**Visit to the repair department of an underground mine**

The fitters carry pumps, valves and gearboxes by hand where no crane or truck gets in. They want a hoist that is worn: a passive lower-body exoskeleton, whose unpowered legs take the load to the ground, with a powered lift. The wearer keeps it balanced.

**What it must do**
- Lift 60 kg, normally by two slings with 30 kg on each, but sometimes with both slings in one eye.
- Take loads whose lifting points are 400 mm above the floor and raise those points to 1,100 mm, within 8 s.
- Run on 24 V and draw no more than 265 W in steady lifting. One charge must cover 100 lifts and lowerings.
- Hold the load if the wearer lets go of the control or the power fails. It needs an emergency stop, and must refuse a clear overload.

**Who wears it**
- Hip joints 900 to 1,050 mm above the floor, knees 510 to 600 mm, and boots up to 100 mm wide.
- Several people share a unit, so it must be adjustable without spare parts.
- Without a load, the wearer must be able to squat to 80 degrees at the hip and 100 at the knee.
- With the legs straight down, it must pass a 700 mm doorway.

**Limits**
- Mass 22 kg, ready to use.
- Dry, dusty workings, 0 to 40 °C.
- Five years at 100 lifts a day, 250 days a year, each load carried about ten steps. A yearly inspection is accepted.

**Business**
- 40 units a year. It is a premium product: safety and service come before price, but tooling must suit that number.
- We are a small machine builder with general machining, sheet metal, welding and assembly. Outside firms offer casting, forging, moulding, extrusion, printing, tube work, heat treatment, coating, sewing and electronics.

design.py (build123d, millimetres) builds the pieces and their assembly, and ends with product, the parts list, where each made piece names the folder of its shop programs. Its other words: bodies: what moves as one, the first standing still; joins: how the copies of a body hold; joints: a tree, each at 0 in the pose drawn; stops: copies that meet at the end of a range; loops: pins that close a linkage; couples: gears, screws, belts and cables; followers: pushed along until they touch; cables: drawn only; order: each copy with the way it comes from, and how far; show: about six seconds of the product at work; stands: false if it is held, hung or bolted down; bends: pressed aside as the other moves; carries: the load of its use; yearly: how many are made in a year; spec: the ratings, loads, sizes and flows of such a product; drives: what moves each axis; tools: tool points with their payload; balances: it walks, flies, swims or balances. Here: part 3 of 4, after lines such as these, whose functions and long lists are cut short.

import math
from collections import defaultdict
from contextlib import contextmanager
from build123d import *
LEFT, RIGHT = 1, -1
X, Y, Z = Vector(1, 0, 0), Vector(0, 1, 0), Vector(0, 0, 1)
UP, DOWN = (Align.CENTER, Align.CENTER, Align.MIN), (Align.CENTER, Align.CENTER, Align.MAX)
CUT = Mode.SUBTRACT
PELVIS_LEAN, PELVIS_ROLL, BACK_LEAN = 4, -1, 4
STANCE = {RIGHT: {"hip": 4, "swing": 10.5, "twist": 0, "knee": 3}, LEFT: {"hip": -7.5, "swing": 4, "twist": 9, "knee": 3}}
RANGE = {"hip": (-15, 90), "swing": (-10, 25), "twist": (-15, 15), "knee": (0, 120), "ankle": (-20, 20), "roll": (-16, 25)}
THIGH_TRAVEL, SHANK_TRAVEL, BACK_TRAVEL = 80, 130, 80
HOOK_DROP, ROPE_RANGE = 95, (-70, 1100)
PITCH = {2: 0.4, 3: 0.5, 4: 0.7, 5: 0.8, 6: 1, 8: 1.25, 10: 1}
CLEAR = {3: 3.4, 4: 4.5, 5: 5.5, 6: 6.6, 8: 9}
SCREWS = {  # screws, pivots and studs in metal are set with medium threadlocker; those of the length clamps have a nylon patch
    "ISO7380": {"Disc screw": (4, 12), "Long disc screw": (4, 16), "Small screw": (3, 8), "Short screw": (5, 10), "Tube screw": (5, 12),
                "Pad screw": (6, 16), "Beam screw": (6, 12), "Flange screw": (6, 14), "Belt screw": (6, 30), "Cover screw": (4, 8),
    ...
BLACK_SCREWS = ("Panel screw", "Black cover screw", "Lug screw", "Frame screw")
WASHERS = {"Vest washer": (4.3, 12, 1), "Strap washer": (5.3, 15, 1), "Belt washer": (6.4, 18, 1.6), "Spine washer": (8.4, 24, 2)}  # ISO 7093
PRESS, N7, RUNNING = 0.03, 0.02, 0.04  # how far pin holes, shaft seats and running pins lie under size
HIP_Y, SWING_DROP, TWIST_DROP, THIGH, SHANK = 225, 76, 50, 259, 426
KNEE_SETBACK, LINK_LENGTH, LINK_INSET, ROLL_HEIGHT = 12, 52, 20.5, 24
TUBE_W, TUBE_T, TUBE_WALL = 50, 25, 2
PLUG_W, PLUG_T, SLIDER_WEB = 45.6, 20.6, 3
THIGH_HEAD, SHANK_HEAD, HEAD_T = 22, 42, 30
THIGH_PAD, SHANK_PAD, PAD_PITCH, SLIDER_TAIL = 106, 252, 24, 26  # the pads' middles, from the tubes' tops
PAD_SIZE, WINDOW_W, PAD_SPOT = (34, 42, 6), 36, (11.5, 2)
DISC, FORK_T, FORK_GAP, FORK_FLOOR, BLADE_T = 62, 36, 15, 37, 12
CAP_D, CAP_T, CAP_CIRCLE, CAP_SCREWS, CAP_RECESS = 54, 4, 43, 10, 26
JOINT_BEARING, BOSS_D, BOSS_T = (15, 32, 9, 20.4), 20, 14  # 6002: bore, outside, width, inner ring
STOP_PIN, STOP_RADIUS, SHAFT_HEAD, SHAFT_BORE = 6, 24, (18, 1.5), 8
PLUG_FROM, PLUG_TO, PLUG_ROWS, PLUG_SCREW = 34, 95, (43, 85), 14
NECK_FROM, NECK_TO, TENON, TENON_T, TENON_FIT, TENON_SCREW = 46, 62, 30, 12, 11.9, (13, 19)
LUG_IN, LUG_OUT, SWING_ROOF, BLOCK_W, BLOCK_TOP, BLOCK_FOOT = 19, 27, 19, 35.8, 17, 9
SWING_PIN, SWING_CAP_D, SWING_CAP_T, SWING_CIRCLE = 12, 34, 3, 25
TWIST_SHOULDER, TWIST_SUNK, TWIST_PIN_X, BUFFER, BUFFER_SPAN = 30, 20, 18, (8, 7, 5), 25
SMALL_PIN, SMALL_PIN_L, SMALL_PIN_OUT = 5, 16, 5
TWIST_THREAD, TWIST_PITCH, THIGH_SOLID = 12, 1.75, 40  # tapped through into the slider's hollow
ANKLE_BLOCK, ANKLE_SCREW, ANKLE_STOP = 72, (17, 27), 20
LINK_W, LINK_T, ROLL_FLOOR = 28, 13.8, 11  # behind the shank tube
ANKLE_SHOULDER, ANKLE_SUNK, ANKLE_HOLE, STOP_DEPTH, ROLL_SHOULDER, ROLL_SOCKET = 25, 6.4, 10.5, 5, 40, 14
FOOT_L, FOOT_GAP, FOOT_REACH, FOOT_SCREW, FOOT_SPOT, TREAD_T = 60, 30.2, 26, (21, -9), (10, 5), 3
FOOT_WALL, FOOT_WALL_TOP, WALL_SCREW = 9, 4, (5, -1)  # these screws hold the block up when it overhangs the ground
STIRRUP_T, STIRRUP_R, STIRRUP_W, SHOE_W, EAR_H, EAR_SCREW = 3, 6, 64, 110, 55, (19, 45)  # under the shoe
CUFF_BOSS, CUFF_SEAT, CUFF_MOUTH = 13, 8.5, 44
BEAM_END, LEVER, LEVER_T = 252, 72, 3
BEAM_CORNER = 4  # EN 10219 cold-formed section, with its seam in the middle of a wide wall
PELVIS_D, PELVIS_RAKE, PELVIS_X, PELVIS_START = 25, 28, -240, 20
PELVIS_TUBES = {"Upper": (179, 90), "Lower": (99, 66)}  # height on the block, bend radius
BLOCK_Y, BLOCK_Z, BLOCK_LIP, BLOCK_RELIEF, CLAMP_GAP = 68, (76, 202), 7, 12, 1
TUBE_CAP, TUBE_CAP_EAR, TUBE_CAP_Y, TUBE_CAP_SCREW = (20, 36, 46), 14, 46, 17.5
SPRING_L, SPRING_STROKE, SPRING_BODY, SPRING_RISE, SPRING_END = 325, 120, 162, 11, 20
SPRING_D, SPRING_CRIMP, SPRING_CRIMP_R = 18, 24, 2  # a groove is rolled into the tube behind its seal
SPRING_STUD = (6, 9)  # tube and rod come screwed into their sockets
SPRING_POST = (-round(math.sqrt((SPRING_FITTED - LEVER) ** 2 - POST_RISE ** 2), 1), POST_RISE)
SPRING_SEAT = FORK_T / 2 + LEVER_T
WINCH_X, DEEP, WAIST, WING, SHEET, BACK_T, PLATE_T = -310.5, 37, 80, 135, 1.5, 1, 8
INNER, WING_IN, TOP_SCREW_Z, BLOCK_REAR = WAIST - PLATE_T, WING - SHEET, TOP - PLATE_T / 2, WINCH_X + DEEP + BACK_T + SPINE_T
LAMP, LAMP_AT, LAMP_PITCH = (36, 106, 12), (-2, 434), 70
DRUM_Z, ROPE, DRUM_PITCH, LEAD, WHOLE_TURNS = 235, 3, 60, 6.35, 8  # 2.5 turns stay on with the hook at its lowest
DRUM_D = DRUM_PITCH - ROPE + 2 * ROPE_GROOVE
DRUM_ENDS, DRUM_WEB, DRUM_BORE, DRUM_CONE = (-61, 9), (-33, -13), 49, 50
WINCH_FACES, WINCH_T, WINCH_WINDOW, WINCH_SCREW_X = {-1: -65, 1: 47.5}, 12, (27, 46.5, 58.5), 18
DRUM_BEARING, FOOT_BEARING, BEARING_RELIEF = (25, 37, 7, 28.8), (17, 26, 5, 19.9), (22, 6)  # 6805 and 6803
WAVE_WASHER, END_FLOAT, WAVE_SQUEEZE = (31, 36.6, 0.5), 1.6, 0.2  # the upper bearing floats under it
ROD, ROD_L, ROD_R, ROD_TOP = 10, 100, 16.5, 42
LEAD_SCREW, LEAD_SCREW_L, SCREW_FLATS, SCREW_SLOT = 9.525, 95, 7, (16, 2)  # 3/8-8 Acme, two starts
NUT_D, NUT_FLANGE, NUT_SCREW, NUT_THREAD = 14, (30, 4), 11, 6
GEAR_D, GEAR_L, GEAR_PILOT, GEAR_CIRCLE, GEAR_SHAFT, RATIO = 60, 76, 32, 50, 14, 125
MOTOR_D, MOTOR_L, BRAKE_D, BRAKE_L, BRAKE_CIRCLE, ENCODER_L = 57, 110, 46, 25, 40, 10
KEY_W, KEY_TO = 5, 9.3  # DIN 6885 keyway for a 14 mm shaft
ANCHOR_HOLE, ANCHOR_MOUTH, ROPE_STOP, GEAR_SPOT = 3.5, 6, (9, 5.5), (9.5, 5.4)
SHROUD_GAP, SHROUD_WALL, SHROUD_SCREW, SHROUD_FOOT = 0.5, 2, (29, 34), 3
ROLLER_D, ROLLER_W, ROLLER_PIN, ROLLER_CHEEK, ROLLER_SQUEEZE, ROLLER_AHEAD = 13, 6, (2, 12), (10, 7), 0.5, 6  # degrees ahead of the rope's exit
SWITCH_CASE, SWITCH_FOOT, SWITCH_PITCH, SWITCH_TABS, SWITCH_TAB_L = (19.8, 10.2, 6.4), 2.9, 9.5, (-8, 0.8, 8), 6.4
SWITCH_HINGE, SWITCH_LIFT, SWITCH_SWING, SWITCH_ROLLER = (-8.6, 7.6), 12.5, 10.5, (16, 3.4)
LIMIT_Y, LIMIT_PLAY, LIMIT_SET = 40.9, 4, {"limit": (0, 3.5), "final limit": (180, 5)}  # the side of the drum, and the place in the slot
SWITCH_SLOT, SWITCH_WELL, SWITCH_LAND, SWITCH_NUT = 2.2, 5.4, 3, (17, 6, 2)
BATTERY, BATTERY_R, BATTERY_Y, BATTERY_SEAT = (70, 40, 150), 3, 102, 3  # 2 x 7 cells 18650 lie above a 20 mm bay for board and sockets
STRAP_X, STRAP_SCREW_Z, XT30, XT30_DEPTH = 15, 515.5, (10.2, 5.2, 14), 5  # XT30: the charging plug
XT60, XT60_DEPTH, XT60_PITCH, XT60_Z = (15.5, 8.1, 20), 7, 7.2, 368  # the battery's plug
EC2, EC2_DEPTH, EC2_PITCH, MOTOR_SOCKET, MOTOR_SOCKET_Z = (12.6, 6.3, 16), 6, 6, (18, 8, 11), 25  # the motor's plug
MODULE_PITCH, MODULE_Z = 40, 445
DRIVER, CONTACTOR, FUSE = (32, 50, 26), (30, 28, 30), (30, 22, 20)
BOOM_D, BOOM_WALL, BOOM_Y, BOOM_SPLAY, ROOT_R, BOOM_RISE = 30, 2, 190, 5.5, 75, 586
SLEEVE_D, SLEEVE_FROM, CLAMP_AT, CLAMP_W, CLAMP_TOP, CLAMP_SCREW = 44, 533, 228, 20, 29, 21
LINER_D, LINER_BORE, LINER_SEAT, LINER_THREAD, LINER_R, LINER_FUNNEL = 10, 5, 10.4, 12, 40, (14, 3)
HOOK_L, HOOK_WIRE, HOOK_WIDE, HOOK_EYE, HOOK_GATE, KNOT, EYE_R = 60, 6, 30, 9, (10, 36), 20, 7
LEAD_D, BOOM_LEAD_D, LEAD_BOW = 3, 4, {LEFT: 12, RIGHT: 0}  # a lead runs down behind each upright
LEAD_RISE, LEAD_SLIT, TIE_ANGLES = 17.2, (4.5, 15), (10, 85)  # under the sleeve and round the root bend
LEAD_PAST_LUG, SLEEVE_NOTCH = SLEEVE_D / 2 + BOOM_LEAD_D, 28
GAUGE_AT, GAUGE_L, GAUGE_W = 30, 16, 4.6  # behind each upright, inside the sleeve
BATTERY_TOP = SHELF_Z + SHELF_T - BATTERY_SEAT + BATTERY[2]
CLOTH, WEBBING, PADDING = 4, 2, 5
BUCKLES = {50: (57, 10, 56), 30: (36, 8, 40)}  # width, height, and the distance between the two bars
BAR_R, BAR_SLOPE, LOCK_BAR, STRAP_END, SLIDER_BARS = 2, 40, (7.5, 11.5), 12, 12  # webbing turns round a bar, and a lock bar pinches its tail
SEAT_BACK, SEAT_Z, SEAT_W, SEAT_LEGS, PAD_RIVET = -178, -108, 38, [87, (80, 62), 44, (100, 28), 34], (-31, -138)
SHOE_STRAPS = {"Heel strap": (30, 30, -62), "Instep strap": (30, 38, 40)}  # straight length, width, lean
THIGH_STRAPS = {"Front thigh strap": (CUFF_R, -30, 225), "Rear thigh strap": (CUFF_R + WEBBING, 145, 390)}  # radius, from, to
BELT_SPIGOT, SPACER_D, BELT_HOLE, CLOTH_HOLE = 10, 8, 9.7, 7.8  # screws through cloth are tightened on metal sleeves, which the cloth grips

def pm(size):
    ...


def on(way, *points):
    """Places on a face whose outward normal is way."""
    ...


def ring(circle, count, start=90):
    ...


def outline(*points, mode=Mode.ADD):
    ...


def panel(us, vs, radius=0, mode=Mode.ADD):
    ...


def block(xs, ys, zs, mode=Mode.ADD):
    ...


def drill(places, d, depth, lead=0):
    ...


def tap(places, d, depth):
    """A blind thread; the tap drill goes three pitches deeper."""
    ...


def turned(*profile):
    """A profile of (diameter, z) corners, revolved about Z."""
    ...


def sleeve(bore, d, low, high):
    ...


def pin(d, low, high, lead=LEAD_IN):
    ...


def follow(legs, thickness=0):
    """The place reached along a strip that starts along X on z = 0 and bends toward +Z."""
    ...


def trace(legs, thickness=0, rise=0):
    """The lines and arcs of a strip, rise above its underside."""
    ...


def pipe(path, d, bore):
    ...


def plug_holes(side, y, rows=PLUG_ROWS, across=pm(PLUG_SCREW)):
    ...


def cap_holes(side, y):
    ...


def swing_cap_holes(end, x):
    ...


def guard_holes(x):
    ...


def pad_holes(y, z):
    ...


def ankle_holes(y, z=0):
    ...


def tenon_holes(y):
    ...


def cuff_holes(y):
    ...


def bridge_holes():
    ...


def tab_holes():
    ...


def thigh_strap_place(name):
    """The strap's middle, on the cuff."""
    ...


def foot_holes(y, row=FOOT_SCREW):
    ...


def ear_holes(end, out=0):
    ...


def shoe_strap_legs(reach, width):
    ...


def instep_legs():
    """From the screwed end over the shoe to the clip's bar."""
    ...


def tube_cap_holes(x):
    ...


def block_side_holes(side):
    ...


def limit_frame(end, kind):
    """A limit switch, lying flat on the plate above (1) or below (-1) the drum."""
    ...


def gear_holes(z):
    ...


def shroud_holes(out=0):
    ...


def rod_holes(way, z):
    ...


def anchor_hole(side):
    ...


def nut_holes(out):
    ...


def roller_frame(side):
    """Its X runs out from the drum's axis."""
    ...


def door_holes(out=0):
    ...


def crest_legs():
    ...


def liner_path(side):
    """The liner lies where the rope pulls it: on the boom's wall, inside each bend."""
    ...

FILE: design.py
def make_outer_ring(bearing):
    return sleeve(bearing[3] + 0.1, bearing[1], 0, bearing[2])


def make_ball_stud():
    with BuildPart() as stud:
        with BuildSketch():
            RegularPolygon(4, 6, major_radius=False)
        extrude(amount=4)
        Cylinder(2.7, SPRING_RISE, align=UP)
        Cylinder(3, 12.5, align=DOWN)
        with Locations((0, 0, SPRING_RISE)):
            Sphere(5)
    return stud.part


def make_ball_socket():
    with BuildPart() as socket:
        add(sleeve(0, 16, SPRING_RISE - 3, SPRING_RISE + 7))
        fillet(socket.faces().sort_by(Axis.Z)[-1].edges(), 2.5)
        with Locations(*on(X, (6.4, 0, SPRING_RISE))):
            Cylinder(5, SPRING_END - 6.4, align=UP)
        with Locations((0, 0, SPRING_RISE)):
            Sphere(5.1, mode=CUT)
        drill(on(X, (SPRING_END, 0, SPRING_RISE)), *SPRING_STUD)
    return socket.part


def make_gas_spring_tube():
    with BuildPart() as tube:
        add(on(X, (0, 0, SPRING_RISE))[0] * pin(SPRING_D, SPRING_END, SPRING_END + SPRING_BODY, lead=2))
        with Locations(*on(X, (SPRING_END + SPRING_BODY - SPRING_CRIMP, 0, SPRING_RISE))):
            Torus((SPRING_D + SPRING_CRIMP_R) / 2, SPRING_CRIMP_R, mode=CUT)
        drill(on(X, (SPRING_END + SPRING_BODY, 0, SPRING_RISE)), 8.2, SPRING_BODY - 6)
        with Locations(*on(X, (SPRING_END, 0, SPRING_RISE))):
            Cylinder(SPRING_STUD[0] / 2, SPRING_STUD[1], align=DOWN)
    return tube.part


def make_gas_spring_rod():
    with BuildPart() as rod:
        with Locations(*on(-X, (-SPRING_END, 0, SPRING_RISE))):
            Cylinder(4, SPRING_L - 2 * SPRING_END - 8 - SPRING_STROKE, align=UP)
            Cylinder(SPRING_STUD[0] / 2, SPRING_STUD[1], align=DOWN)
    return rod.part


def make_beam_plug():
    with BuildPart() as plug:
        with BuildSketch():
            RectangleRounded(TUBE_W, TUBE_T, BEAM_CORNER)
        extrude(amount=4)
        chamfer(plug.faces().sort_by(Axis.Z)[-1].edges(), 1)
        with BuildSketch():
            RectangleRounded(TUBE_W - 2 * TUBE_WALL, TUBE_T - 2 * TUBE_WALL, BEAM_CORNER - TUBE_WALL)
            Rectangle(TUBE_W - 4 * TUBE_WALL, TUBE_T - 4 * TUBE_WALL, mode=CUT)
        extrude(amount=-12)
    return plug.part


def make_gearbox():
    """Its face lies on z = 0, with the motor above."""
    with BuildPart() as gearbox:
        add(turned((GEAR_SHAFT + 0.1, -3), (GEAR_PILOT - 0.05, -3), (GEAR_PILOT - 0.05, 0), (GEAR_D, 0), (GEAR_D, GEAR_L), (42, GEAR_L), (42, 16), (GEAR_SHAFT + 0.1, 16)))
        drill(gear_holes(0), 5, 10)
    return gearbox.part


def make_gearbox_shaft():
    with BuildPart() as shaft:
        add(pin(GEAR_SHAFT - 0.02, -32, GEAR_L - 12, lead=0.8))
        add(pin(41, 16.1, GEAR_L - 12))  # the planet carriers
        with BuildSketch(Plane.YZ):  # its key, DIN 6885 A 5 x 5 x 22
            with Locations((0, -18)):
                SlotOverall(22, KEY_W - 0.04, rotation=90)
        extrude(amount=KEY_TO - 0.3)
    return shaft.part

def brake_holes(z):
    return on(Z, *[(x, y, z) for x, y in ring(BRAKE_CIRCLE, 3)])


def motor_socket():
    return Plane((0, EC2_DEPTH - MOTOR_D / 2 - MOTOR_SOCKET[1], MOTOR_SOCKET_Z), x_dir=X, z_dir=-Y).location


def make_motor():
    with BuildPart() as motor:
        add(turned((6.1, 0), (MOTOR_D, 0), (MOTOR_D, MOTOR_L - 2), (MOTOR_D - 4, MOTOR_L), (6.1, MOTOR_L), (6.1, MOTOR_L - 10), (38, MOTOR_L - 10), (38, 10), (6.1, 10)))
        drill(brake_holes(MOTOR_L), 3, 7)
        block(pm(MOTOR_SOCKET[0] / 2), (3 - MOTOR_D / 2, -MOTOR_D / 2 - MOTOR_SOCKET[1]), [MOTOR_SOCKET_Z + z for z in pm(MOTOR_SOCKET[2] / 2)])
        add(motor_socket() * keyed_plug(EC2, PRESS), mode=CUT)
    return motor.part


def make_motor_armature():
    end = MOTOR_L + BRAKE_L + 7
    with BuildPart() as rotor:
        add(turned((0, -11.5), (6, -11.5), (6, 10.1), (37, 10.1), (37, 80), (20, 80), (20, MOTOR_L - 10.1), (6, MOTOR_L - 10.1), (6, end), (0, end)))
        block(pm(0.98), (0, 3.9), (MOTOR_L + 0.5, MOTOR_L + 8))  # the brake's key
    return rotor.part


def make_brake_body():
    with BuildPart() as body:
        add(sleeve(11.5, BRAKE_D, 6.6, BRAKE_L))
        add(sleeve(11.5, BRAKE_D - 1, 4.1, 6.6))  # armature plate
        with Locations(*brake_holes(0)):
            Cylinder(2.4, 6.6, align=UP)
        drill(brake_holes(BRAKE_L), 3.2, BRAKE_L)
    return body.part


def make_brake_rotor():
    with BuildPart() as rotor:
        add(turned((6, 0), (33, 0), (33, 4), (10.5, 4), (10.5, 8), (6, 8)))
        block(pm(1), (0, 4), (0, 8), CUT)
    return rotor.part


def make_encoder():
    with BuildPart() as encoder:
        add(turned((22, 0), (BRAKE_D, 0), (BRAKE_D, ENCODER_L), (0, ENCODER_L), (0, 8), (22, 8)))
        drill(brake_holes(ENCODER_L), 3.2, ENCODER_L)
    return encoder.part


def make_encoder_magnet():
    return sleeve(6, 20, 2, 7)


def make_lead_screw():
    """Stands on z = 0, on an end with two flats and a thread."""
    with BuildPart() as screw:
        add(pin(LEAD_SCREW, 0, LEAD_SCREW_L))
        for side in pm(1):
            block(pm(LEAD_SCREW), (side * SCREW_FLATS / 2, side * LEAD_SCREW), (0, SCREW_SLOT[1] + 1), CUT)
        tap(on(-Z, (0, 0, 0)), 4, 14)
    return screw.part


def make_lead_nut():
    with BuildPart() as nut:
        with BuildSketch(Plane.XY.offset(DRUM_WEB[0])):
            SlotOverall(NUT_FLANGE[0], NUT_D + 1, rotation=90)
        extrude(amount=-NUT_FLANGE[1])
        add(sleeve(0, NUT_D - RUNNING, *DRUM_WEB))
        Hole(LEAD_SCREW / 2 + 0.1)
        drill(nut_holes(NUT_FLANGE[1]), CLEAR[3], NUT_FLANGE[1])
    return nut.part


def make_limit_sensor():
    """A microswitch, wired NC; its screw holes lie on X, and its lever stands toward +Y."""
    length, height, thick = SWITCH_CASE
    with BuildPart() as case:
        block(pm(length / 2), (-SWITCH_FOOT, height - SWITCH_FOOT), pm(thick / 2))
        chamfer(case.edges().filter_by(Axis.Z), 0.4)
        drill(on(Z, *[(x, 0, thick / 2) for x in pm(SWITCH_PITCH / 2)]), 2.35, thick)
        with Locations(SWITCH_HINGE):
            Cylinder(0.65, 3.8, mode=CUT)
        for x in SWITCH_TABS:
            block((x - 0.25, x + 0.25), (-SWITCH_FOOT - SWITCH_TAB_L, -SWITCH_FOOT), pm(1.6))
    return case.part


def make_limit_lever():
    reach, rise = SWITCH_ROLLER
    with BuildPart() as lever:
        with Locations(Pos(*SWITCH_HINGE) * Rot(0, 0, SWITCH_LIFT)):
            Cylinder(0.6, 3.6)
            block((0, reach), pm(0.15), pm(1.8))
            for side in pm(1):
                block((reach - 1, reach + 1), (-0.15, rise + 0.75), (side * 1.5, side * 1.8))
            with Locations(SWITCH_ROLLER):
                Cylinder(2.4, 3)
    return lever.part


def make_boom_gauge():
    """Bonded to bare steel behind a boom that runs along X, and potted with the lead. The boom bends with the load on its hook, whatever the rope's friction."""
    with BuildPart() as gauge:
        with BuildSketch(Plane.YZ):
            panel(pm(GAUGE_W / 2), (-LEAD_RISE, 0))
            with Locations((0, -LEAD_RISE)):
                Circle(GAUGE_W / 2)
            Circle(BOOM_D / 2, mode=CUT)
        extrude(amount=GAUGE_L)
    return gauge.part


def keyed_plug(size, under=0):
    """Its nose stands on z = 0, and two bevels key it."""
    with BuildPart() as plug:
        Box(size[0] - under, size[1] - under, size[2], align=UP)
        chamfer(plug.edges().filter_by(Axis.Z).group_by(Axis.X)[0], 0.3 * size[1])
    return plug.part


def make_battery_plug():
    return keyed_plug(XT60)


def make_charging_plug():
    return keyed_plug(XT30)


def make_motor_plug():
    return keyed_plug(EC2)


def battery_socket():
    return Plane((0, XT60_DEPTH - BATTERY[1] / 2, XT60_Z - BATTERY_TOP), x_dir=X, z_dir=-Y).location


def charging_port():
    return Plane((0, 0, XT30_DEPTH - BATTERY[2]), x_dir=X, z_dir=-Z).location


def make_battery():
    with BuildPart() as battery:
        with BuildSketch():
            RectangleRounded(*BATTERY[:2], BATTERY_R)
        extrude(amount=-BATTERY[2])
        fillet(battery.faces().sort_by(Axis.Z)[-1].edges(), 2)
        add(battery_socket() * keyed_plug(XT60, PRESS), mode=CUT)
        add(charging_port() * keyed_plug(XT30, PRESS), mode=CUT)
    return battery.part


def module(size, rows):
    """A boxed electrical unit on a foot with screw holes."""
    with BuildPart() as unit:
        with BuildSketch():
            RectangleRounded(MODULE_PITCH + 10, size[1], 3)
            with Locations(*[(x, y) for y in rows for x in pm(MODULE_PITCH / 2)]):
                Circle(CLEAR[3] / 2, mode=CUT)
        extrude(amount=3)
        Box(*size, align=UP)
        chamfer(unit.faces().sort_by(Axis.Z)[-1].edges(), 1)
    return unit.part


def make_motor_driver():
    return module(DRIVER, pm(MODULE_PITCH / 2))


def make_contactor():
    return module(CONTACTOR, [0])


def make_fuse_holder():
    return module(FUSE, [0])


def make_marker_lamp():
    with BuildPart() as lamp:
        with BuildSketch():
            RectangleRounded(*LAMP[:2], 5)
        extrude(amount=LAMP[2])
        fillet(lamp.faces().sort_by(Axis.Z)[-1].edges(), 4)
        drill(on(Z, (0, 0, LAMP[2])), 8, 0.8)
        drill(on(-Z, *[(0, y, 0) for y in pm(LAMP_PITCH / 2)]), 4, 8)
    return lamp.part


def panel_part(head, barrel, depth):
    """A panel-mounted part: its profile in front of the panel, a threaded barrel, and two solder tabs."""
    with BuildPart() as unit:
        add(turned(*head, (barrel, 0), (barrel, -10), (barrel - 2, -10), (barrel - 2, -depth), (0, -depth)))
        for x in pm(2.5):
            block((x - 0.25, x + 0.25), pm(1.2), (-depth - 4, -depth))
    return unit.part


def make_push_button():
    return panel_part([(0, 3.5), (8.5, 3.5), (9, 3.2), (9, 1.5), (12.4, 1.5), (14, 0.7), (14, 0)], 12, 16)


def make_stop_button():
    with BuildPart() as button:
        add(panel_part([(0, 20), (24, 20), (24, 11), (13, 9), (13, 5), (20, 4), (20, 0)], 16, 24))
        fillet(button.faces().sort_by(Axis.Z)[-1].edges(), 6)
    return button.part


def make_charging_socket():
    return panel_part([(0, -4), (9.6, -4), (9.6, 7), (12, 7), (12, 2), (15, 2), (15, 0)], 12, 12)


def make_socket_cap():
    return turned((12, 2), (15, 2), (15, 8), (14, 8.5), (0, 8.5), (0, 7), (12, 7))


def make_work_lamp():
    with BuildPart() as lamp:
        add(panel_part([(0, 6), (17, 6), (17, 0)], 12, 14))
        fillet(lamp.faces().sort_by(Axis.Z)[-1].edges(), 4)
    return lamp.part


def make_grommet():
    with BuildPart() as grommet:
        add(turned((5, 1.8), (12, 1.8), (12, 0), (8, 0), (8, -SHEET), (12, -SHEET), (12, -SHEET - 1.8), (5, -SHEET - 1.8)))
        block((0, 6), pm(0.1), pm(4), CUT)  # it opens here to go over the lead
    return grommet.part


def make_cable_tie():
    """Drawn tight round a boom on Z and its lead at -X."""
    with BuildPart() as tie:
        with BuildSketch():
            for band, mode in ((1, Mode.ADD), (0, CUT)):
                turn = math.degrees(math.acos((BOOM_D - BOOM_LEAD_D) / 2 / LEAD_RISE))
                (x0, y0), (x1, y1) = (ring(d + 2 * band, 1, 180 - turn)[0] for d in (BOOM_D, BOOM_LEAD_D))
                Circle(BOOM_D / 2 + band, mode=mode)
                outline((x0, y0), (x1 - LEAD_RISE, y1), (x1 - LEAD_RISE, -y1), (x0, -y0), mode=mode)
                with Locations((-LEAD_RISE, 0)):
                    Circle(BOOM_LEAD_D / 2 + band, mode=mode)
        extrude(amount=1.25, both=True)
        block((BOOM_D / 2 + 0.5, BOOM_D / 2 + 4), pm(2.2), pm(2.2))
    return tie.part


def foam_sleeve(legs, channel):
    with BuildPart() as piece:
        with BuildSketch(Plane.YZ):
            Circle(SLEEVE_D / 2)
            Circle(BOOM_D / 2, mode=CUT)
            if channel:  # where it is stretched over the lead
                with Locations((0, 1 - LEAD_RISE)):
                    SlotOverall(LEAD_D + 4, LEAD_D + 2, rotation=90, mode=CUT)
        sweep(path=Wire(trace(legs)))
        if channel:  # the lead comes in here, past the lug's eye
            block((0, SLEEVE_NOTCH), pm(LEAD_SLIT[0] / 2), (-LEAD_RISE, -SLEEVE_D), CUT)
    return piece.part


def make_boom_sleeve():
    return foam_sleeve(crest_legs()[:2] + [CLAMP_AT - CLAMP_W / 2], True)


def make_tip_sleeve():
    return foam_sleeve(crest_legs()[3:], False)


def make_liner(side):
    return pipe(liner_path(side), LINER_D, LINER_BORE)


def make_rope_stop():
    with BuildPart() as knot:
        with Locations((0, 0, ROPE / 2), (0, 0, ROPE_STOP[1] - ROPE / 2)):
            Torus((ROPE_STOP[0] - ROPE) / 2, ROPE / 2)
    return knot.part


def make_rope_eye():
    """The rope's whipped splice, from z = 0 down, and its loop round the hook."""
    with BuildPart() as eye:
        Cylinder(ROPE - 0.5, KNOT + 1, align=DOWN)
        with Locations(*[(0, 0, -2 - 2.7 * k) for k in range(7)]):
            Torus(ROPE - 0.2, ROPE / 2)
        with Locations((0, 0, -KNOT - EYE_R)):
            Torus(EYE_R, ROPE / 2, rotation=(0, 90, 0))
    return eye.part


def make_carabiner():
    """DIN 5299 C; the rope bears in its narrow end at the origin, and the load pulls to +Z."""
    small, big = (HOOK_EYE + HOOK_WIRE) / 2, (HOOK_WIDE - HOOK_WIRE) / 2
    high = HOOK_L - 1.5 * HOOK_WIRE - big
    turn = 180 + 2 * math.degrees(math.atan2(big - small, high - HOOK_EYE / 2))
    with BuildPart() as hook:
        with BuildLine(Plane.XZ):
            Line((small, HOOK_EYE / 2), (small, high))
            top = CenterArc((small - big, high), big, 0, turn)
            end = CenterArc((0, HOOK_EYE / 2), small, turn, 360 - turn)
            Line(top @ 1, end @ 0)
        with BuildSketch(Plane((small, 0, HOOK_EYE / 2))):
            Circle(HOOK_WIRE / 2)
        sweep()
        with Locations((small, 0, HOOK_GATE[0])):  # the gate, drawn shut
            Cylinder(HOOK_WIRE / 2 + 0.5, HOOK_GATE[1] - HOOK_GATE[0], align=UP)
    return hook.part


def ladder_lock(strap, x, way):
    """The bar that a strap turns round, and the lock bar over its tail; the strap runs off along way, under z = 0."""
    block((x - 5 * way, x + LOCK_BAR[0] * way), pm(strap / 2 + 0.5), pm(strap), CUT)
    block((x, x + LOCK_BAR[1] * way), pm(strap / 2 + 0.5), pm(WEBBING), CUT)
    with Locations((x, 0, BAR_R)):
        Cylinder(BAR_R - 0.05, strap + 2, rotation=(90, 0, 0))


def make_buckle(strap):
    """A side-release buckle, closed; the strap runs along X."""
    width, height, bars = BUCKLES[strap]
    seam, socket = bars / 2 - 10, bars - 15
    with BuildPart() as buckle:
        with BuildSketch():
            RectangleRounded(bars + 2 * LOCK_BAR[1], width, 2)
            with Locations(*[(seam - 0.42 * socket, y) for y in pm(0.68 * width)]):  # finger bays
                Circle(0.28 * width, mode=CUT)
        extrude(amount=height)
        chamfer(buckle.faces().sort_by(Axis.Z)[-1].edges(), 1)
        for way in pm(1):
            ladder_lock(strap, way * bars / 2, way)
        block((seam - 0.3, seam + 0.3), pm(width), (height - 1, height), CUT)
        block((seam - 0.7 * socket, seam - 3), pm(width), (2.2, height - 2.2), CUT)
        for side in pm(1):  # the prongs
            block((seam - 0.62 * socket, seam), (side * 0.36 * width, side * 0.47 * width), (2.6, height - 2.6))
    return buckle.part


def make_instep_clip():
    """A lock buckle with a tab that is screwed to the stirrup; its bar is at x = 0."""
    reach, strap, _ = SHOE_STRAPS["Instep strap"]
    hole, half = reach - STRAP_END, strap / 2 + 2
    with BuildPart() as clip:
        with BuildSketch() as tab:
            outline((7, half), (7, -half), (hole + 9, -9), (hole + 9, 9))
            fillet(tab.vertices().group_by(Axis.X)[-1], 6)
            with Locations((hole, 0)):
                Circle(SPACER_D / 2 + 0.1, mode=CUT)
        extrude(amount=-WEBBING)
        block((-LOCK_BAR[1], 7), pm(half), (-WEBBING, 2 * BAR_R + 0.2))
        ladder_lock(strap, 0, -1)
    return clip.part


def make_seat_slider():
    with BuildPart() as piece:
        with BuildSketch():
            RectangleRounded(SLIDER_BARS + 2 * LOCK_BAR[1], SEAT_W + 8, 3)
        extrude(amount=6)
        for way in pm(1):
            ladder_lock(SEAT_W, way * SLIDER_BARS / 2, way)
    return piece.part


# ---------------------------------------------------------------- parts list

def made(material, finish, *names):
    return {name: {"folder": name.lower().replace(" ", "_"), "material": material, "finish": finish} for name in names}


def unit(sold_as, material, finish, grams, *threads, **more):
    return {"bought": sold_as, "material": material, "finish": finish, "grams": grams, **({"threads": list(threads)} if threads else {}), **more}


def thread(male, d, low, high, at=(0, 0), pitch=None):
    return {"male": male, "d": d, "pitch": pitch or PITCH[d], "from": [*at, low], "to": [*at, high]}


def liner_unit(hand, side):
    ends = [[round(v, 3) for v in liner_path(side)[-1] @ end] for end in (0, 1)]
    die_cut = {**thread(True, LINER_D, 0, 0), **dict(zip(("from", "to"), ends))}
    return unit(f"PTFE hose 10 x 5, 25% carbon filled, {hand}", "PTFE", "black plastic", 120, die_cut, flexible=True)


BLACK, GOLD = "#1b1c1f anodised aluminium", "#a8975f anodised aluminium"
GRAPHITE, YELLOW = "#35383d paint", "#d9d51e"
GEARMOTOR = "planetary gearbox 125:1, three stages, 44 N m, with DC motor 24 V 200 W, 4200 rpm, 0.45 N m, 10.5 A, rear shaft, keyed socket"
SCREW_SET = "lead screw 3/8-8 Acme, two starts, 95 long, one end with flats and M4, with flanged bronze nut"
LIMIT = "limit microswitch with roller lever, 20 x 10, 30 V 3 A, solder tabs"
LINED = "mild steel strip with sintered bronze and PTFE lining"
RIVET = "double cap rivet 9 mm, for cloth"
GAS_SPRING = "gas spring 8/18, stroke 120, length 325, 600 N, ball sockets"
BRAKE = "spring-applied brake 0.5 N m, 24 V, bore 6, 46 x 25"
ENCODER = "Hall encoder kit 5 V, 2 channels, 12 pulses, bore 6"
BUTTON = "panel push button 12 mm, momentary, raised, short body, 24 V 2 A"
SWITCH = "panel push button 12 mm, latching, raised, short body, 24 V 2 A"
STOP = "emergency stop button 16 mm, 24 mm head, twist release, 1 NC, 24 V 3 A"
CHARGER = "GX12 charging socket, front mounted, 2 pins, 5 A, with dust cap"
PIECES = {
    **made("aluminium 7075-T6", GOLD, "Hip tongue", "Hip fork", "Swing block", "Knee tongue", "Knee fork"),
    **made("aluminium 7075-T6", "aluminium", "Ankle link", "Drum", "Upper hub", "Lower hub", "Ankle block", "Spring lever", "Lever spacer"),
    **made("aluminium 7075-T6", BLACK, "Spine", "Pelvis block", "Tube cap"),
    **made("aluminium 6061-T6", "aluminium", "Thigh slider", "Shank slider", "Motor plate", "Bearing plate", "Sheave clevis", "Shelf", "Lamp box base", "Liner bush"),
    **made("aluminium 6061-T6", "#77777a anodised aluminium", "Sheave", "Rope guide"),
    **made("aluminium 6061-T6", BLACK, "Thigh tube", "Shank tube", "Hip cap", "Knee cap", "Foot block", "Belt spacer"),
    **made("aluminium 6061-T6", GRAPHITE, "Side plate", "Top plate"),
    **made("aluminium 6061-T6", f"{YELLOW} paint", "Clamp pad", "Control box base"),
    **made("aluminium 6061-T6", "#b9b24e anodised aluminium", "Swing cap"),
    **made("aluminium 5052-H32", GRAPHITE, "Back plate", "Rear cover", "Left wing cover", "Right wing cover"),
    **made("aluminium 5052-H32", "aluminium", "Battery strap"),
    **made("structural steel S355", GRAPHITE, "Left boom", "Right boom", "Boom flange", "Boom lug", "Hip beam", "Beam seat", "Spring post",
           "Upper left tube", "Upper right tube", "Lower left tube", "Lower right tube"),
    **made("alloy steel 42CrMo4", "black paint", "Stirrup"),
    **made("alloy steel 42CrMo4", "steel", "Joint shaft", "Swing pin"),
    **made("hardened shaft steel", "steel", "Driving rod"),
    **made("stainless steel 304", "stainless steel", "Switch nut"),
    **made("PA12", f"{YELLOW} plastic", "Knee guard", "Thigh cuff"),
    **made("PA12", "black plastic", "Clamp saddle", "Clamp strap", "Drum shroud", "Shroud door"),
    **made("PA12", "#8d8f94 plastic", "Lamp box"),
    **made("PA12", "#343848 plastic", "Control box"),
    **made("rubber", "black rubber", "Tread", "Twist buffer"),
    **made("foam", "black foam", "Back pad", "Back cushion"),
    **made("fabric", "#1d1f26 fabric", "Yoke", "Bib", "Rear panel", "Front panel", "Belt pad", "Hip pad", *THIGH_STRAPS, *SHOE_STRAPS, "Shoulder strap", "Bib tab"),
    **made("fabric", "#4a4b50 fabric", "Rear band", "Front band", "Belt strap", "Seat strap", "Seat tab"),
    **made("FR4", "green", "Controller board"),
    "Joint bearing inner": {"bought": "BEARING 6002"}, "Joint bearing outer": {"bought": "BEARING 6002"},
    "Drum bearing inner": {"bought": "BEARING 6805"}, "Drum bearing outer": {"bought": "BEARING 6805"},
    "Foot bearing inner": {"bought": "BEARING 6803"}, "Foot bearing outer": {"bought": "BEARING 6803"},
    "Wave washer": unit("wave spring washer for a 37 mm bearing, 36.6 x 31 x 0.5, 100 N", "spring steel", "blackened steel", 1.2, flexible=True),
    "Pinch roller": unit("pinch roller 13 x 6, bore 2, soft tyre on a sintered bush", "rubber", "black rubber", 1.2),
    "Roller pin": {"bought": "ISO2338 2x12"}, "Door insert": {"bought": "INSERT M3x4"},
    "Lead screw": unit(SCREW_SET, "stainless steel 303", "stainless steel", 45, thread(False, 4, 0, 14)),
    "Lead nut": unit(SCREW_SET, "phosphor bronze", "bronze", 24),
    "Stop pin": unit("hardened dowel 6 m6 x 36, DIN 6325", "hardened steel 100Cr6", "steel", 8),
    "Small stop pin": unit("hardened dowel 5 m6 x 16, DIN 6325", "hardened steel 100Cr6", "steel", 2.4),
    **{name: {"bought": f"{standard} M{d}x{length}", "finish": "blackened steel" if name in BLACK_SCREWS else "zinc steel"}
       for standard, sizes in SCREWS.items() for name, (d, length) in sizes.items()},
    "Box screw": {"bought": "TAPPING 2.9x13"}, "Clamp screw": {"bought": "TAPPING 4.2x19"}, "Set screw": {"bought": "ISO4026 M4x8"},
    "Tab screw": {"bought": "TAPPING 4.2x9.5", "finish": "blackened steel"}, "Axle nut": {"bought": "ISO7040 M6"},
    "Pad rivet": unit(RIVET, "brass", "nickel", 0.7), "Pad rivet cap": unit(RIVET, "brass", "nickel", 0.6),
    "Vest washer": unit("large or penny washer ISO7093 M4, 12 x 1, zinc steel", "steel", "zinc steel", 0.8),
    "Strap washer": unit("large or penny washer ISO7093 M5, 15 x 1, zinc steel", "steel", "zinc steel", 1.2),
    "Belt washer": unit("large or penny washer ISO7093 M6, 18 x 1.6, zinc steel", "steel", "zinc steel", 2.8),
    "Spine washer": unit("large or penny washer ISO7093 M8, 24 x 2, zinc steel", "steel", "zinc steel", 6.2),
    "Board spacer": unit("aluminium round spacer M3 x 8, plain, outside 6", "aluminium", "aluminium", 0.4),
    "Vest spacer": unit("distance sleeve 8 x 4.3 x 6", "aluminium", "aluminium", 0.6),
    "Yoke spacer": unit("distance sleeve 8 x 4.3 x 16", "aluminium", "aluminium", 1.5),
    "Strap spacer": unit("distance sleeve 8 x 5.3 x 2", "stainless steel", "stainless steel", 0.45),
    "Twist pivot": unit("shoulder screw 16 x 50, M12, ISO 7379, 12.9", "alloy steel 12.9", "blackened steel", 128, thread(True, TWIST_THREAD, 0, -18, pitch=TWIST_PITCH)),
    "Ankle pivot": unit("shoulder screw 10 x 25, M8, ISO 7379, 12.9", "alloy steel 12.9", "blackened steel", 29.6, thread(True, 8, 0, -13)),
    "Roll pivot": unit("shoulder screw 8 x 40, M6, ISO 7379, 12.9", "alloy steel 12.9", "blackened steel", 23, thread(True, 6, 0, -11)),
    "Sheave axle": unit("shoulder screw 8 x 25, M6, ISO 7379, 12.9", "alloy steel 12.9", "blackened steel", 17, thread(True, 6, 0, -11)),
    "Swing bush": unit("flanged composite bush 12 x 14 x 7, flange 20", LINED, "tin-plated steel", 3.35),
    "Twist bush": unit("flanged composite bush 16 x 18 x 12, flange 24", LINED, "tin-plated steel", 6.3),
    "Pivot bush": unit("flanged composite bush 10 x 12 x 7, flange 18", LINED, "tin-plated steel", 2.87),
    "Roll bush": unit("flanged composite bush 8 x 10 x 7.5, flange 15", LINED, "tin-plated steel", 2.33),
    "Drum bush": unit("plain composite bush 10 x 12 x 20", LINED, "tin-plated steel", 5.2),
    "Sheave bush": unit("plain composite bush 8 x 10 x 10", LINED, "tin-plated steel", 2.12),
    "Ball socket": unit(GAS_SPRING, "zinc steel", "zinc steel", 18),
    "Ball stud": unit(GAS_SPRING, "zinc steel", "zinc steel", 9.2, thread(True, 6, 0, -12.5)),
    "Gas spring tube": unit(GAS_SPRING, "mild steel S235", "black paint", 95),
    "Gas spring rod": unit(GAS_SPRING, "steel C35", "chrome", 58),
    "Beam plug": unit("ribbed insert for a 50 x 25 x 2 box section", "LDPE", "black plastic", 7),
    "Gearbox": unit(GEARMOTOR, "steel", "steel", 1020, *[thread(False, 5, 0, 10, at) for at in ring(GEAR_CIRCLE, 4, 45)]),
    "Gearbox shaft": unit(GEARMOTOR, "steel C45", "steel", 110),
    "Motor": unit(GEARMOTOR, "steel", "black paint", 680, *[thread(False, 3, MOTOR_L, MOTOR_L - 7, at) for at in ring(BRAKE_CIRCLE, 3)]),
    "Motor armature": unit(GEARMOTOR, "steel and copper", "copper", 420),
    "Brake body": unit(BRAKE, "mild steel S235", "zinc steel", 177), "Brake rotor": unit(BRAKE, "steel hub, aluminium disc with linings", "black linings", 13),
    "Encoder": unit(ENCODER, "PA6", "black plastic", 16), "Encoder magnet": unit(ENCODER, "ferrite", "dark grey", 5),
    "Boom gauge": unit("foil strain gauge sensor, full bridge, 350 ohm, 5 V, with potting", "epoxy", "black plastic", 0.4),
    "Limit sensor": unit(LIMIT, "PBT", "black plastic", 1.6), "Limit lever": unit(LIMIT, "stainless steel", "stainless steel", 0.25),
    "Battery": unit("lithium-ion battery pack 7S2P, 24 V, 7 Ah, 20 A, with protection board, thermistor, and a charging port behind a 5 A fuse and a diode",
                    "cells in PVC sleeve", "blue plastic", 760),
    "Charging plug": unit("XT30 cable plug, keyed, 2 poles, 15 A", "PA6", "yellow plastic", 1),
    "Battery plug": unit("XT60 cable plug, keyed, 2 poles, 30 A", "PA6", "yellow plastic", 4),
    "Motor plug": unit("EC2 cable plug, keyed, 2 poles, 20 A", "PA6", "blue plastic", 2),
    "Motor driver": unit("H-bridge motor driver module 24 V, 30 A, one input for each direction, a current output and its own current limit set to 12 A, on a heat plate", "aluminium", "black plastic", 70),
    "Contactor": unit("power relay 24 V coil, 40 A, flange mounted", "PA6", "black plastic", 40),
    "Fuse holder": unit("two-way blade fuse holder with fuses 20 A and 3 A, 32 V", "PA6", "black plastic", 22),
    "Marker lamp": unit("LED side marker lamp 24 V 1 W, amber", "acrylic", "#e8741a plastic", 40, *[thread(False, 4, 0, 8, (0, y)) for y in pm(LAMP_PITCH / 2)]),
    "Work lamp": unit("LED spot lamp 24 V 1 W, 12 mm barrel", "PC", "clear", 6),
    "Push button": unit(BUTTON, "stainless steel 304", "stainless steel", 5.8, thread(True, 12, 0, -10, pitch=0.75)),
    "Push button nut": unit(BUTTON, "nickel brass", "nickel", 1.1, thread(False, 12, 0, -3, pitch=0.75)),
    "Main switch": unit(SWITCH, "stainless steel 304", "stainless steel", 5.8, thread(True, 12, 0, -10, pitch=0.75)),
    "Main switch nut": unit(SWITCH, "nickel brass", "nickel", 1.1, thread(False, 12, 0, -3, pitch=0.75)),
    "Stop button": unit(STOP, "PA6", "#a3221b plastic", 14, thread(True, 16, 0, -10, pitch=1)),
    "Stop button nut": unit(STOP, "PA6", "grey plastic", 1.5, thread(False, 16, 0, -3, pitch=1)),
    "Charging socket": unit(CHARGER, "zinc alloy", "nickel", 6, thread(True, 12, 0, -10, pitch=1)),
    "Charging socket nut": unit(CHARGER, "nickel brass", "nickel", 1, thread(False, 12, 0, -3, pitch=1)),
    "Charging socket cap": unit(CHARGER, "rubber", "black rubber", 0.7),
    "Grommet": unit("split rubber grommet for an 8 mm hole, 8 x 5, 1.5 mm panel", "rubber", "black rubber", 0.5),
    "Lead tie": unit("nylon tie 2.5 x 150, black, cut flush", "PA66", "black plastic", 0.4, flexible=True),
    "Boom sleeve": unit("foam pipe sleeve 30 x 7, 470 long", "foam", "#62625f foam", 20),
    "Tip sleeve": unit("foam pipe sleeve 30 x 7, 150 long", "foam", "#62625f foam", 7),
    "Left liner": liner_unit("left", LEFT), "Right liner": liner_unit("right", RIGHT),
    "Rope eye": unit("braided UHMWPE rope 3 mm, 9 kN, heat-set and coated stiff, spliced and whipped eye", "braided cord", "#cfc77a fabric", 2),
    "Rope stop": unit("braided UHMWPE rope 3 mm, 9 kN, heat-set and coated stiff, stopper knot", "braided cord", "#cfc77a fabric", 0.3),
    "Carabiner": unit("carabiner 60 x 6 with spring gate, rated 120 kg", "mild steel", "zinc steel", 28),
    "Belt buckle": unit("quick buckle for 50 mm webbing, adjustable at both ends", "pom", "black plastic", 23),
    "Vest buckle": unit("quick buckle for 30 mm webbing, adjustable at both ends", "pom", "black plastic", 9),
    "Seat slider": unit("double ladder lock buckle 38 mm, acetal, black", "pom", "black plastic", 6),
    "Instep clip": unit("lock buckle clip with screw tab, for 38 mm webbing", "steel", "zinc steel", 21),
}


# ---------------------------------------------------------------- assembly, in the order of work

PLACES, BODIES = defaultdict(list), defaultdict(list)
JOINS, JOINTS, STOPS, LOOPS, COUPLES, FOLLOWERS, BENDS, CABLES, ORDER = [], [], [], [], [], [], [], [], []
BENCH = [ORDER]
HAND = {LEFT: "left", RIGHT: "right"}


def xyz(frame, point=(0, 0, 0)):
    return [round(v, 4) for v in (frame * Pos(Vector(point))).position]


def aim(frame, way):
    return [round(v, 7) for v in ((frame * Pos(Vector(way))).position - frame.position).normalized()]


def copy(piece, body, at):
    PLACES[piece].append(at)
    BODIES[body].append(f"{piece}-{len(PLACES[piece])}")
    return BODIES[body][-1]


def put(piece, body, at, way=Z, travel=50, join=(), **how):
    """One copy, which comes from its own direction way; join is (kind, copy, ...)."""
    name = copy(piece, body, at)
    BENCH[-1].append({"put": [name], **(how or {"from": aim(at, way), "travel": travel})})
    JOINS.extend([name, other, join[0]] for other in join[1:])
    return name


def screws(piece, body, frame, places, washer=None, travel=45):
    if washer:
        screws(washer, body, frame, places, travel=20)
        places = [at * Pos(0, 0, WASHERS[washer][2]) for at in places]
    names = [copy(piece, body, frame * at) for at in places]
    BENCH[-1].append({"put": names, "from": aim(frame * places[0], Z), "travel": travel})
    return names


def together(frame, way, travel, *copies):
    names = [copy(*one) for one in copies]
    BENCH[-1].append({"put": names, "from": aim(frame, way), "travel": travel})
    return names


@contextmanager
def aside(name, frame, way, travel):
    BENCH.append([])
    yield
    steps = BENCH.pop()
    BENCH[-1].extend([{"group": name, "steps": steps}, {"put": ["@" + name], "from": aim(frame, way), "travel": travel}])


def joint(name, kind, parent, child, frame, axis, limits=None, now=0, stops=(), **more):
    span = {"range": [round(limit - now, 3) for limit in limits]} if limits else {}
    JOINTS.append({"name": name, "type": kind, "on": parent, "moves": child, "at": xyz(frame), "axis": aim(frame, axis), **span, **more})
    STOPS.extend({"joint": name, "at": end, "between": list(between)} for end, between in zip(span.get("range", ()), stops))


def leg_frames(pelvis, side):
    """Each joint's frame on its upper and on its lower link; the ankle takes the angles that lay the sole flat."""
    pose, f = STANCE[side], {}
    f["beam"] = pelvis * Pos(0, side * HIP_Y, 0)
    f["hip"] = f["beam"] * Rot(0, -pose["hip"], 0)
    f["swing"] = f["hip"] * Pos(0, 0, -SWING_DROP) * Rot(side * pose["swing"], 0, 0)
    f["twist"] = f["swing"] * Pos(0, 0, -TWIST_DROP) * Rot(0, 0, side * pose["twist"])
    f["thigh"] = f["twist"] * Pos(-KNEE_SETBACK, 0, -THIGH)
    f["knee"] = f["thigh"] * Rot(0, pose["knee"], 0)
    f["shank"] = f["knee"] * Pos(KNEE_SETBACK, 0, -SHANK)
    up = [aim(f["shank"], way)[2] for way in (X, Y, Z)]
    angles = {**pose, "ankle": math.degrees(math.atan2(up[0], up[2])), "roll": side * math.degrees(math.asin(up[1]))}
    f["ankle"] = f["shank"] * Rot(0, angles["ankle"], 0)
    f["roll"] = f["ankle"] * Pos(0, -side * LINK_INSET, -LINK_LENGTH) * Rot(-side * angles["roll"], 0, 0)
    return f, angles


TILT = Rot(PELVIS_ROLL, 0, 0) * Rot(0, PELVIS_LEAN, 0)
PELVIS = Pos(0, 0, ROLL_HEIGHT - min(leg_frames(TILT, side)[0]["roll"].position.Z for side in HAND)) * TILT
BACK = PELVIS * Rot(0, BACK_LEAN, 0)
HOUSING = BACK * Pos(WINCH_X, 0, 0)
WINCH = HOUSING * Pos(0, 0, DRUM_Z)


def fit_pelvis():
    seat = put("Pelvis block", "pelvis", BACK)
    for side in (RIGHT, LEFT):
        screws("Cover screw", "pelvis", BACK, block_side_holes(side))
        at = PELVIS * Pos(0, side * HIP_Y, 0) * Rot(0, -90, 0)
        with aside(f"{HAND[side]} hip frame", BACK, X, 80):  # TIG welded in a jig
            beam = put("Hip beam", "pelvis", at)
            put("Spring post", "pelvis", at * on(Y * side, (SPRING_POST[1], 0, -SPRING_POST[0]))[0], join=("weld", beam))
            flat = put("Beam seat", "pelvis", at, X, join=("weld", beam))
            # The tubes' ends are bevelled and welded through, and the toes ground; bevels and beads are left out
            tubes = [put(f"{level} {HAND[side]} tube", "pelvis", PELVIS, Y * side, 250, join=("weld", flat)) for level in PELVIS_TUBES]
            put("Beam plug", "pelvis", at * Pos(KNEE_SETBACK, 0, BEAM_END), join=("press", beam))
        for tube, (height, _) in zip(tubes, PELVIS_TUBES.values()):
            at = BACK * Pos(PELVIS_X, side * TUBE_CAP_Y, height)
            put("Stop pin", "pelvis", at * on(X, (BLOCK_REAR - PELVIS_X + 0.5, 0, 0))[0], join=("press", seat))
            put("Tube cap", "pelvis", at, X, join=("clamp", tube))
            JOINS.append([seat, tube, "clamp"])
            screws("Tube cap screw", "pelvis", at, tube_cap_holes(CLAMP_GAP / 2 + TUBE_CAP_EAR))


def fit_disc_hinge(kind, upper, lower, tongue_at, at):
    """A tongue in its fork, with shaft, stop pin, bearings and caps; the hip also has its spring levers."""
    fork = put(f"{kind} fork", lower, at)
    blade = put(f"{kind} tongue", upper, tongue_at, travel=80)
    stop = put("Stop pin", lower, at * on(Y, (STOP_RADIUS, -FORK_T / 2, 0))[0], join=("press", fork))

    def fit_bearing(side):
        seat = at * on(Y * side, (0, side * BOSS_T / 2, 0))[0]
        JOINS.append([together(at, -Y, 40, ("Joint bearing inner", upper, seat), ("Joint bearing outer", lower, seat))[0], shaft, "press"])

    with aside(f"{lower} shaft", at, Y, 50):
        shaft = put("Joint shaft", upper, tongue_at * Rot(-90, 0, 0), join=("press", blade))
        fit_bearing(1)
    fit_bearing(-1)
    lever = LEVER_T * (kind == "Hip")
    for side in pm(1):
        if lever:
            put("Spring lever", lower, at * Pos(0, side * (FORK_T + lever) / 2 + lever / 2, 0) * Rot(90, 0, 0), Z * -side)
        put(f"{kind} cap", lower, at * Pos(0, side * (FORK_T / 2 + lever), 0) * Rot(-90 * side, 0, 0))
        screws("Long disc screw" if lever else "Disc screw", lower, at, cap_holes(side, FORK_T / 2 + lever + CAP_T))
    return blade, fork, stop


def fit_gas_spring(side, f):
    hand, out = HAND[side], Vector(aim(f["beam"], Y * side))
    rear = Vector(xyz(f["beam"], (SPRING_POST[0], side * SPRING_SEAT, SPRING_POST[1])))
    front = Vector(xyz(f["hip"], (LEVER, side * SPRING_SEAT, 0)))
    tube, rod = (Plane(end, x_dir=front - rear, z_dir=out).location for end in (rear, front))
    # The studs are screwed in first, and the sockets clip on at dead centre while a fitting clamp holds the spring 25 in; one step here
    together(tube, Z, 40, ("Ball stud", "pelvis", tube), ("Ball socket", f"{hand} spring tube", tube), ("Gas spring tube", f"{hand} spring tube", tube),
             ("Gas spring rod", f"{hand} spring rod", rod), ("Ball socket", f"{hand} spring rod", rod * Rot(0, 0, 180)), ("Ball stud", f"{hand} hip fork", rod))
    joint(f"{hand} spring pivot", "hinge", "pelvis", f"{hand} spring tube", tube * Pos(0, 0, SPRING_RISE), Z)
    joint(f"{hand} spring stroke", "slide", f"{hand} spring tube", f"{hand} spring rod", rod * Pos(0, 0, SPRING_RISE), X,
          (SPRING_L - SPRING_STROKE, SPRING_L), (front - rear).length)
    LOOPS.append({"between": [f"{hand} spring rod", f"{hand} hip fork"], "at": xyz(rod, (0, 0, SPRING_RISE)), "axis": aim(rod, Z)})


def fit_pad(body, top, depth):
    # The pad travels with the slider, and its screws squeeze the tube's outer wall between them; the slider is drawn loose in the middle
    at = top * Pos(0, TUBE_T / 2, -depth)
    return put("Clamp pad", body, at, Y), screws("Pad screw", body, at, pad_holes(PAD_SIZE[2] - PAD_SPOT[1], 0))[1]

def fit_foot(side, body, at):
    piece = put("Foot block", body, at)
    shoe = at * Pos(0, -FOOT_REACH - STIRRUP_T - SHOE_W / 2, TREAD_T - ROLL_HEIGHT) * Rot(0, 0, 90)
    stirrup = put("Stirrup", body, shoe, -X, 30)
    screws("Foot screw", body, at, foot_holes(ROLL_FLOOR - FOOT_SPOT[1]))
    screws("Tube screw", body, at, foot_holes(FOOT_WALL - FOOT_REACH, WALL_SCREW))
    put("Tread", body, at * Pos(0, 0, -ROLL_HEIGHT), -Z, join=("glue", piece, stirrup))

    def crown(name):
        reach, _, lean = SHOE_STRAPS[name]
        way = Vector(0, -side * math.sin(math.radians(lean)), math.cos(math.radians(lean)))
        screw = Vector(0, math.copysign(EAR_SCREW[0], way.Y), EAR_SCREW[1])
        return shoe * Plane(screw + way * (SHOE_W / 2 + STIRRUP_T + WEBBING + reach), x_dir=X, z_dir=-way).location

    put("Heel strap", body, crown("Heel strap"), -Z, 100)
    start = crown("Instep strap") * follow(shoe_strap_legs(*SHOE_STRAPS["Instep strap"][:2]), WEBBING) * Rot(0, 0, 180)
    with aside(f"{HAND[side]} instep strap", start, X, 100):
        strap = put("Instep strap", body, start)
        put("Instep clip", body, start * follow(instep_legs(), WEBBING) * Rot(180, 0, 0), join=("clamp", strap), along=strap)
    for end in pm(1):
        screws("Strap spacer", body, shoe, ear_holes(end), travel=20)
        screws("Strap screw", body, shoe, ear_holes(end, WEBBING), "Strap washer")
    return piece


def fit_leg(side):
    f, angles = leg_frames(PELVIS, side)
    hand, out = HAND[side], Rot(0, 0, 0 if side == LEFT else 180)
    hip, swing, upper, thigh, knee, shank_body, link, foot = (f"{hand} {name}" for name in (
        "hip fork", "swing block", "thigh slider", "thigh", "shank slider", "shank", "ankle link", "foot"))

    def hinge(name, parent, child, axis, between):
        joint(f"{hand} {name}", "hinge", parent, child, f[name], axis, RANGE[name], angles[name], [between] * 2, holds_by="load")

    beam = f["beam"] * Rot(0, -90, 0)
    with aside(f"{hand} hip hinge", f["beam"], X, 80):
        blade, fork, stop = fit_disc_hinge("Hip", "pelvis", hip, beam, f["hip"])
        put("Lever spacer", hip, f["hip"] * Pos(LEVER, 0, 0) * Rot(90, 0, 0), X)
        screws("Beam screw", hip, f["hip"], on(Y * -side, (LEVER, -side * SPRING_SEAT, 0)))
    screws("Beam screw", "pelvis", beam, plug_holes(side, TUBE_T / 2))
    hinge("hip", "pelvis", hip, -Y, (stop, blade))
    fit_gas_spring(side, f)

    at = f["swing"] * out
    with aside(f"{hand} thigh head", at, -Z, 60):
        slide = put("Thigh slider", upper, f["twist"] * out)
        pins = [put("Small stop pin", upper, f["twist"] * out * Pos(x, 0, SMALL_PIN_OUT - SMALL_PIN_L), join=("press", slide)) for x in pm(TWIST_PIN_X)]
        with aside(f"{hand} bushed block", at, Z, 30):
            rocker = put("Swing block", swing, at)
            for way, z in ((-Z, 1 - TWIST_DROP), (Z, TWIST_SHOULDER - TWIST_DROP - 1.1)):
                put("Twist bush", swing, at * on(way, (0, 0, z))[0], join=("press", rocker))
            for y in pm((BUFFER_SPAN - BUFFER[1]) / 2):
                BENDS.append([put("Twist buffer", swing, at * Pos(-TWIST_PIN_X, y, 1 - TWIST_DROP), -Z, join=("glue", rocker)), pins[0]])
        put("Twist pivot", upper, f["twist"] * Pos(0, 0, -TWIST_SUNK), travel=110)
        for end in pm(1):
            put("Swing bush", swing, at * on(X * end, (end * BLOCK_W / 2, 0, 0))[0], join=("press", rocker))
    put("Swing pin", hip, f["hip"] * on(X, (0, 0, -SWING_DROP))[0], travel=60)
    for end in pm(1):
        put("Swing cap", hip, f["hip"] * Pos(end * LUG_OUT, 0, -SWING_DROP) * Rot(0, 90 * end, 0))
        screws("Small screw", hip, f["hip"], swing_cap_holes(end, LUG_OUT + SWING_CAP_T))
        screws("Short screw", hip, f["hip"], on(X * end, (end * (LUG_OUT + SWING_CAP_T), 0, -SWING_DROP)))
    hinge("swing", hip, swing, X * side, (rocker, fork))
    hinge("twist", swing, upper, Z * side, (pins[1], rocker))

    top = f["twist"] * Pos(0, 0, -THIGH_HEAD) * out
    head = f["knee"] * Pos(KNEE_SETBACK, 0, -NECK_TO) * out
    with aside(f"{hand} knee hinge", top, -Z, 150):
        blade, fork, stop = fit_disc_hinge("Knee", thigh, knee, f["thigh"], f["knee"])
        tube = put("Thigh tube", thigh, top, travel=80)
        screws("Tube screw", thigh, f["thigh"], plug_holes(side, TUBE_T / 2))
        put("Knee guard", knee, f["knee"], X)
        screws("Guard screw", knee, f["knee"], guard_holes(KNEE_SETBACK + PLUG_W / 2 + 5))
        lower_slide = put("Shank slider", knee, head, -Z)
        screws("Tenon screw", knee, head, tenon_holes(HEAD_T / 2))
        at = f["thigh"] * Pos(KNEE_SETBACK, -side * TUBE_T / 2, PLUG_ROWS[1]) * Rot(180 * (side == LEFT), 0, 0)
        with aside(f"{hand} cuff", at, Y, 50):
            put("Thigh cuff", thigh, at)
            put("Box screw", thigh, at * bridge_holes()[side == LEFT])
            screws("Tab screw", thigh, at, tab_holes())
            straps = [put(name, thigh, at * thigh_strap_place(name), in_place="threaded") for name in THIGH_STRAPS]
        JOINS.append([*straps, "sew"])  # hook and loop, which the wearer opens
        screws("Cuff screw", thigh, at, cuff_holes(CUFF_SEAT))
    pad, screw = fit_pad(upper, top, THIGH_PAD)
    joint(f"{hand} thigh length", "slide", upper, thigh, top, -Z, (0, THIGH_TRAVEL), stops=[(slide, tube), (screw, tube)], holds_by=[pad, tube])
    hinge("knee", thigh, knee, Y, (stop, blade))

    top, at = head * Pos(0, 0, -SHANK_HEAD), f["shank"] * out
    seated = at * Pos(0, (TUBE_T - PLUG_T) / 2 - TUBE_WALL, 0)  # its screws draw the ankle block to the outer wall
    with aside(f"{hand} shank tube", top, -Z, 290):
        tube = put("Shank tube", shank_body, top)
        plug = put("Ankle block", shank_body, seated, -Z, 80)
        screws("Tube screw", shank_body, at, ankle_holes(TUBE_T / 2))
        stop = put("Small stop pin", shank_body, at * on(-Y, (0, SMALL_PIN_L - SMALL_PIN_OUT - TUBE_T / 2, -ANKLE_STOP))[0], join=("press", plug))
    pad, screw = fit_pad(knee, top, SHANK_PAD)
    joint(f"{hand} shank length", "slide", knee, shank_body, top, -Z, (0, SHANK_TRAVEL), stops=[(lower_slide, tube), (screw, tube)], holds_by=[pad, tube])

    middle = f["ankle"] * out * Pos(0, -LINK_INSET, 0)
    with aside(f"{hand} bushed link", middle, -Y, 30):
        rocker = put("Ankle link", link, middle)
        for end in pm(1):
            put("Pivot bush", link, middle * on(Y * end, (0, end * LINK_T / 2, 0))[0], join=("press", rocker))
            put("Roll bush", link, middle * on(X * end, (end * LINK_W / 2, 0, -LINK_LENGTH))[0], join=("press", rocker))
    put("Ankle pivot", shank_body, seated * on(-Y, (0, ANKLE_SUNK - PLUG_T / 2, 0))[0])
    hinge("ankle", shank_body, link, Y, (stop, rocker))
    with aside(f"{hand} stirrup", f["roll"], -Z, 30):
        sole = fit_foot(side, foot, f["roll"] * out)
    put("Roll pivot", foot, f["roll"] * out * on(X, (-FOOT_GAP / 2, 0, 0))[0], travel=65)
    hinge("roll", link, foot, X * -side, (rocker, sole))


def fit_limit_switches(end, where):
    for kind in LIMIT_SET:
        name, at, half = f"{where} {kind}", WINCH * limit_frame(end, kind), SWITCH_CASE[2] / 2
        lever = together(at, Z * -end, 20, ("Limit sensor", "back", at), ("Limit lever", f"{name} lever", at))[1]
        put("Switch nut", "back", at * on(Z * -end, (0, 0, -end * half))[0], travel=20)
        screws("Switch screw", "back", at, on(Z * end, *[(x, 0, end * (half + SWITCH_LAND)) for x in pm(SWITCH_PITCH / 2)]))
        joint(name, "hinge", "back", f"{name} lever", at * Pos(*SWITCH_HINGE), -Z, (0, SWITCH_SWING))
        FOLLOWERS.append({"joint": name, "between": [lever, "Drum-1"], "toward": -1})


def fit_shroud():
    with aside("shroud with rollers", WINCH, Z, 30):
        shroud = put("Drum shroud", "back", WINCH)
        for hole in door_holes():
            put("Door insert", "back", WINCH * hole, join=("press", shroud))
        for side, hand in HAND.items():
            body, at = f"{hand} pinch roller", WINCH * roller_frame(side)
            put("Pinch roller", body, at, X, 20)
            put("Roller pin", "back", at * Pos(0, 0, -ROLLER_PIN[1] / 2), join=("glue", shroud))
            joint(body, "hinge", "back", body, at, Z)
    screws("Small screw", "back", WINCH, shroud_holes(SHROUD_FOOT), travel=20)


def fit_hub_bearing(name, hub_copy, end):
    seat = WINCH * on(Z * end, (0, 0, WINCH_FACES[end]))[0]
    JOINS.append([together(seat, Z, 30, (f"{name} inner", "drum cage", seat), (f"{name} outer", "back", seat))[0], hub_copy, "press"])


def fit_winch():
    gear = WINCH * Pos(0, 0, WINCH_FACES[1] + WINCH_T)
    motor = gear * Pos(0, 0, GEAR_L)
    brake = motor * Pos(0, 0, MOTOR_L)
    put("Motor plate", "back", WINCH)
    fit_limit_switches(1, "bottom")  # the drum rises as the hooks go down
    _, shaft, case, armature = together(gear, Z, 50, ("Gearbox", "back", gear), ("Gearbox shaft", "drum cage", gear * Rot(0, 0, 90)),
                                        ("Motor", "back", motor), ("Motor armature", "armature", motor))
    put("Motor plug", "back", motor * motor_socket(), travel=20, join=("press", case))
    screws("Gearbox screw", "back", WINCH, gear_holes(WINCH_FACES[1] + GEAR_SPOT[1]))
    together(brake, Z, 50, ("Brake body", "back", brake), ("Brake rotor", "armature", brake))
    end = brake * Pos(0, 0, BRAKE_L)
    JOINS.append([together(end, Z, 30, ("Encoder", "back", end), ("Encoder magnet", "armature", end))[1], armature, "press"])
    screws("Brake screw", "back", end, brake_holes(ENCODER_L))
    put("Wave washer", "back", WINCH * Pos(0, 0, WINCH_FACES[1] + DRUM_BEARING[2] + END_FLOAT + WAVE_SQUEEZE), -Z)
    with aside("drum in its cage", WINCH, -Z, 40):
        upper = put("Upper hub", "drum cage", WINCH)
        rods = [put("Driving rod", "drum cage", WINCH * at, join=("press", upper)) for at in rod_holes(-Z, ROD_TOP)]
        with aside("bushed drum", WINCH, -Z, 80):
            drum = put("Drum", "drum", WINCH)
            for at in rod_holes(Z, sum(DRUM_WEB) / 2):
                put("Drum bush", "drum", WINCH * at, join=("press", drum))
            nut = put("Lead nut", "drum", WINCH, -Z, 60)
            screws("Small screw", "drum", WINCH, nut_holes(NUT_FLANGE[1]))
            for side in (RIGHT, LEFT):  # the ropes are wound on now; their eyes are spliced once they are through the booms
                put("Rope stop", "drum", WINCH * anchor(side), in_place="tied")
        lower = put("Lower hub", "drum cage", WINCH, -Z, join=("glue", *rods))  # retaining compound
        fit_hub_bearing("Drum bearing", upper, 1)
        fit_hub_bearing("Foot bearing", lower, -1)
    screw = put("Lead screw", "back", WINCH * Pos(0, 0, WINCH_FACES[-1] - BEARING_RELIEF[1] - SCREW_SLOT[1]), -Z, 100)
    with aside("lower winch plate", WINCH, -Z, 90):
        put("Bearing plate", "back", WINCH)
        fit_limit_switches(-1, "top")
        fit_shroud()
    screws("Top screw", "back", WINCH, on(-Z, (0, 0, WINCH_FACES[-1] - WINCH_T)))
    degree = math.pi * DRUM_PITCH / 360
    turns = [round(end / degree) for end in ROPE_RANGE]
    joint("winch", "hinge", "back", "drum cage", WINCH, Z, turns)
    joint("drum travel", "slide", "drum cage", "drum", WINCH, Z, [angle * LEAD / 360 for angle in turns])
    joint("motor", "hinge", "back", "armature", motor, Z)
    COUPLES.append({"follows": "motor", "drive": "winch", "ratio": RATIO, "between": [armature, shaft], "unit": True})
    COUPLES.append({"follows": "drum travel", "drive": "winch", "ratio": round(LEAD / 360, 7), "between": [nut, screw], "unit": True})
    COUPLES.extend({"follows": f"{hand} rope", "drive": "winch", "ratio": round(degree, 4), "drum": drum} for hand in HAND.values())


def anchor(side):
    """Where a rope's knot bears on the inside of the drum."""
    return anchor_hole(side) * Pos(0, 0, (DRUM_BORE - DRUM_D) / 2 - 0.2) * Rot(180, 0, 0)
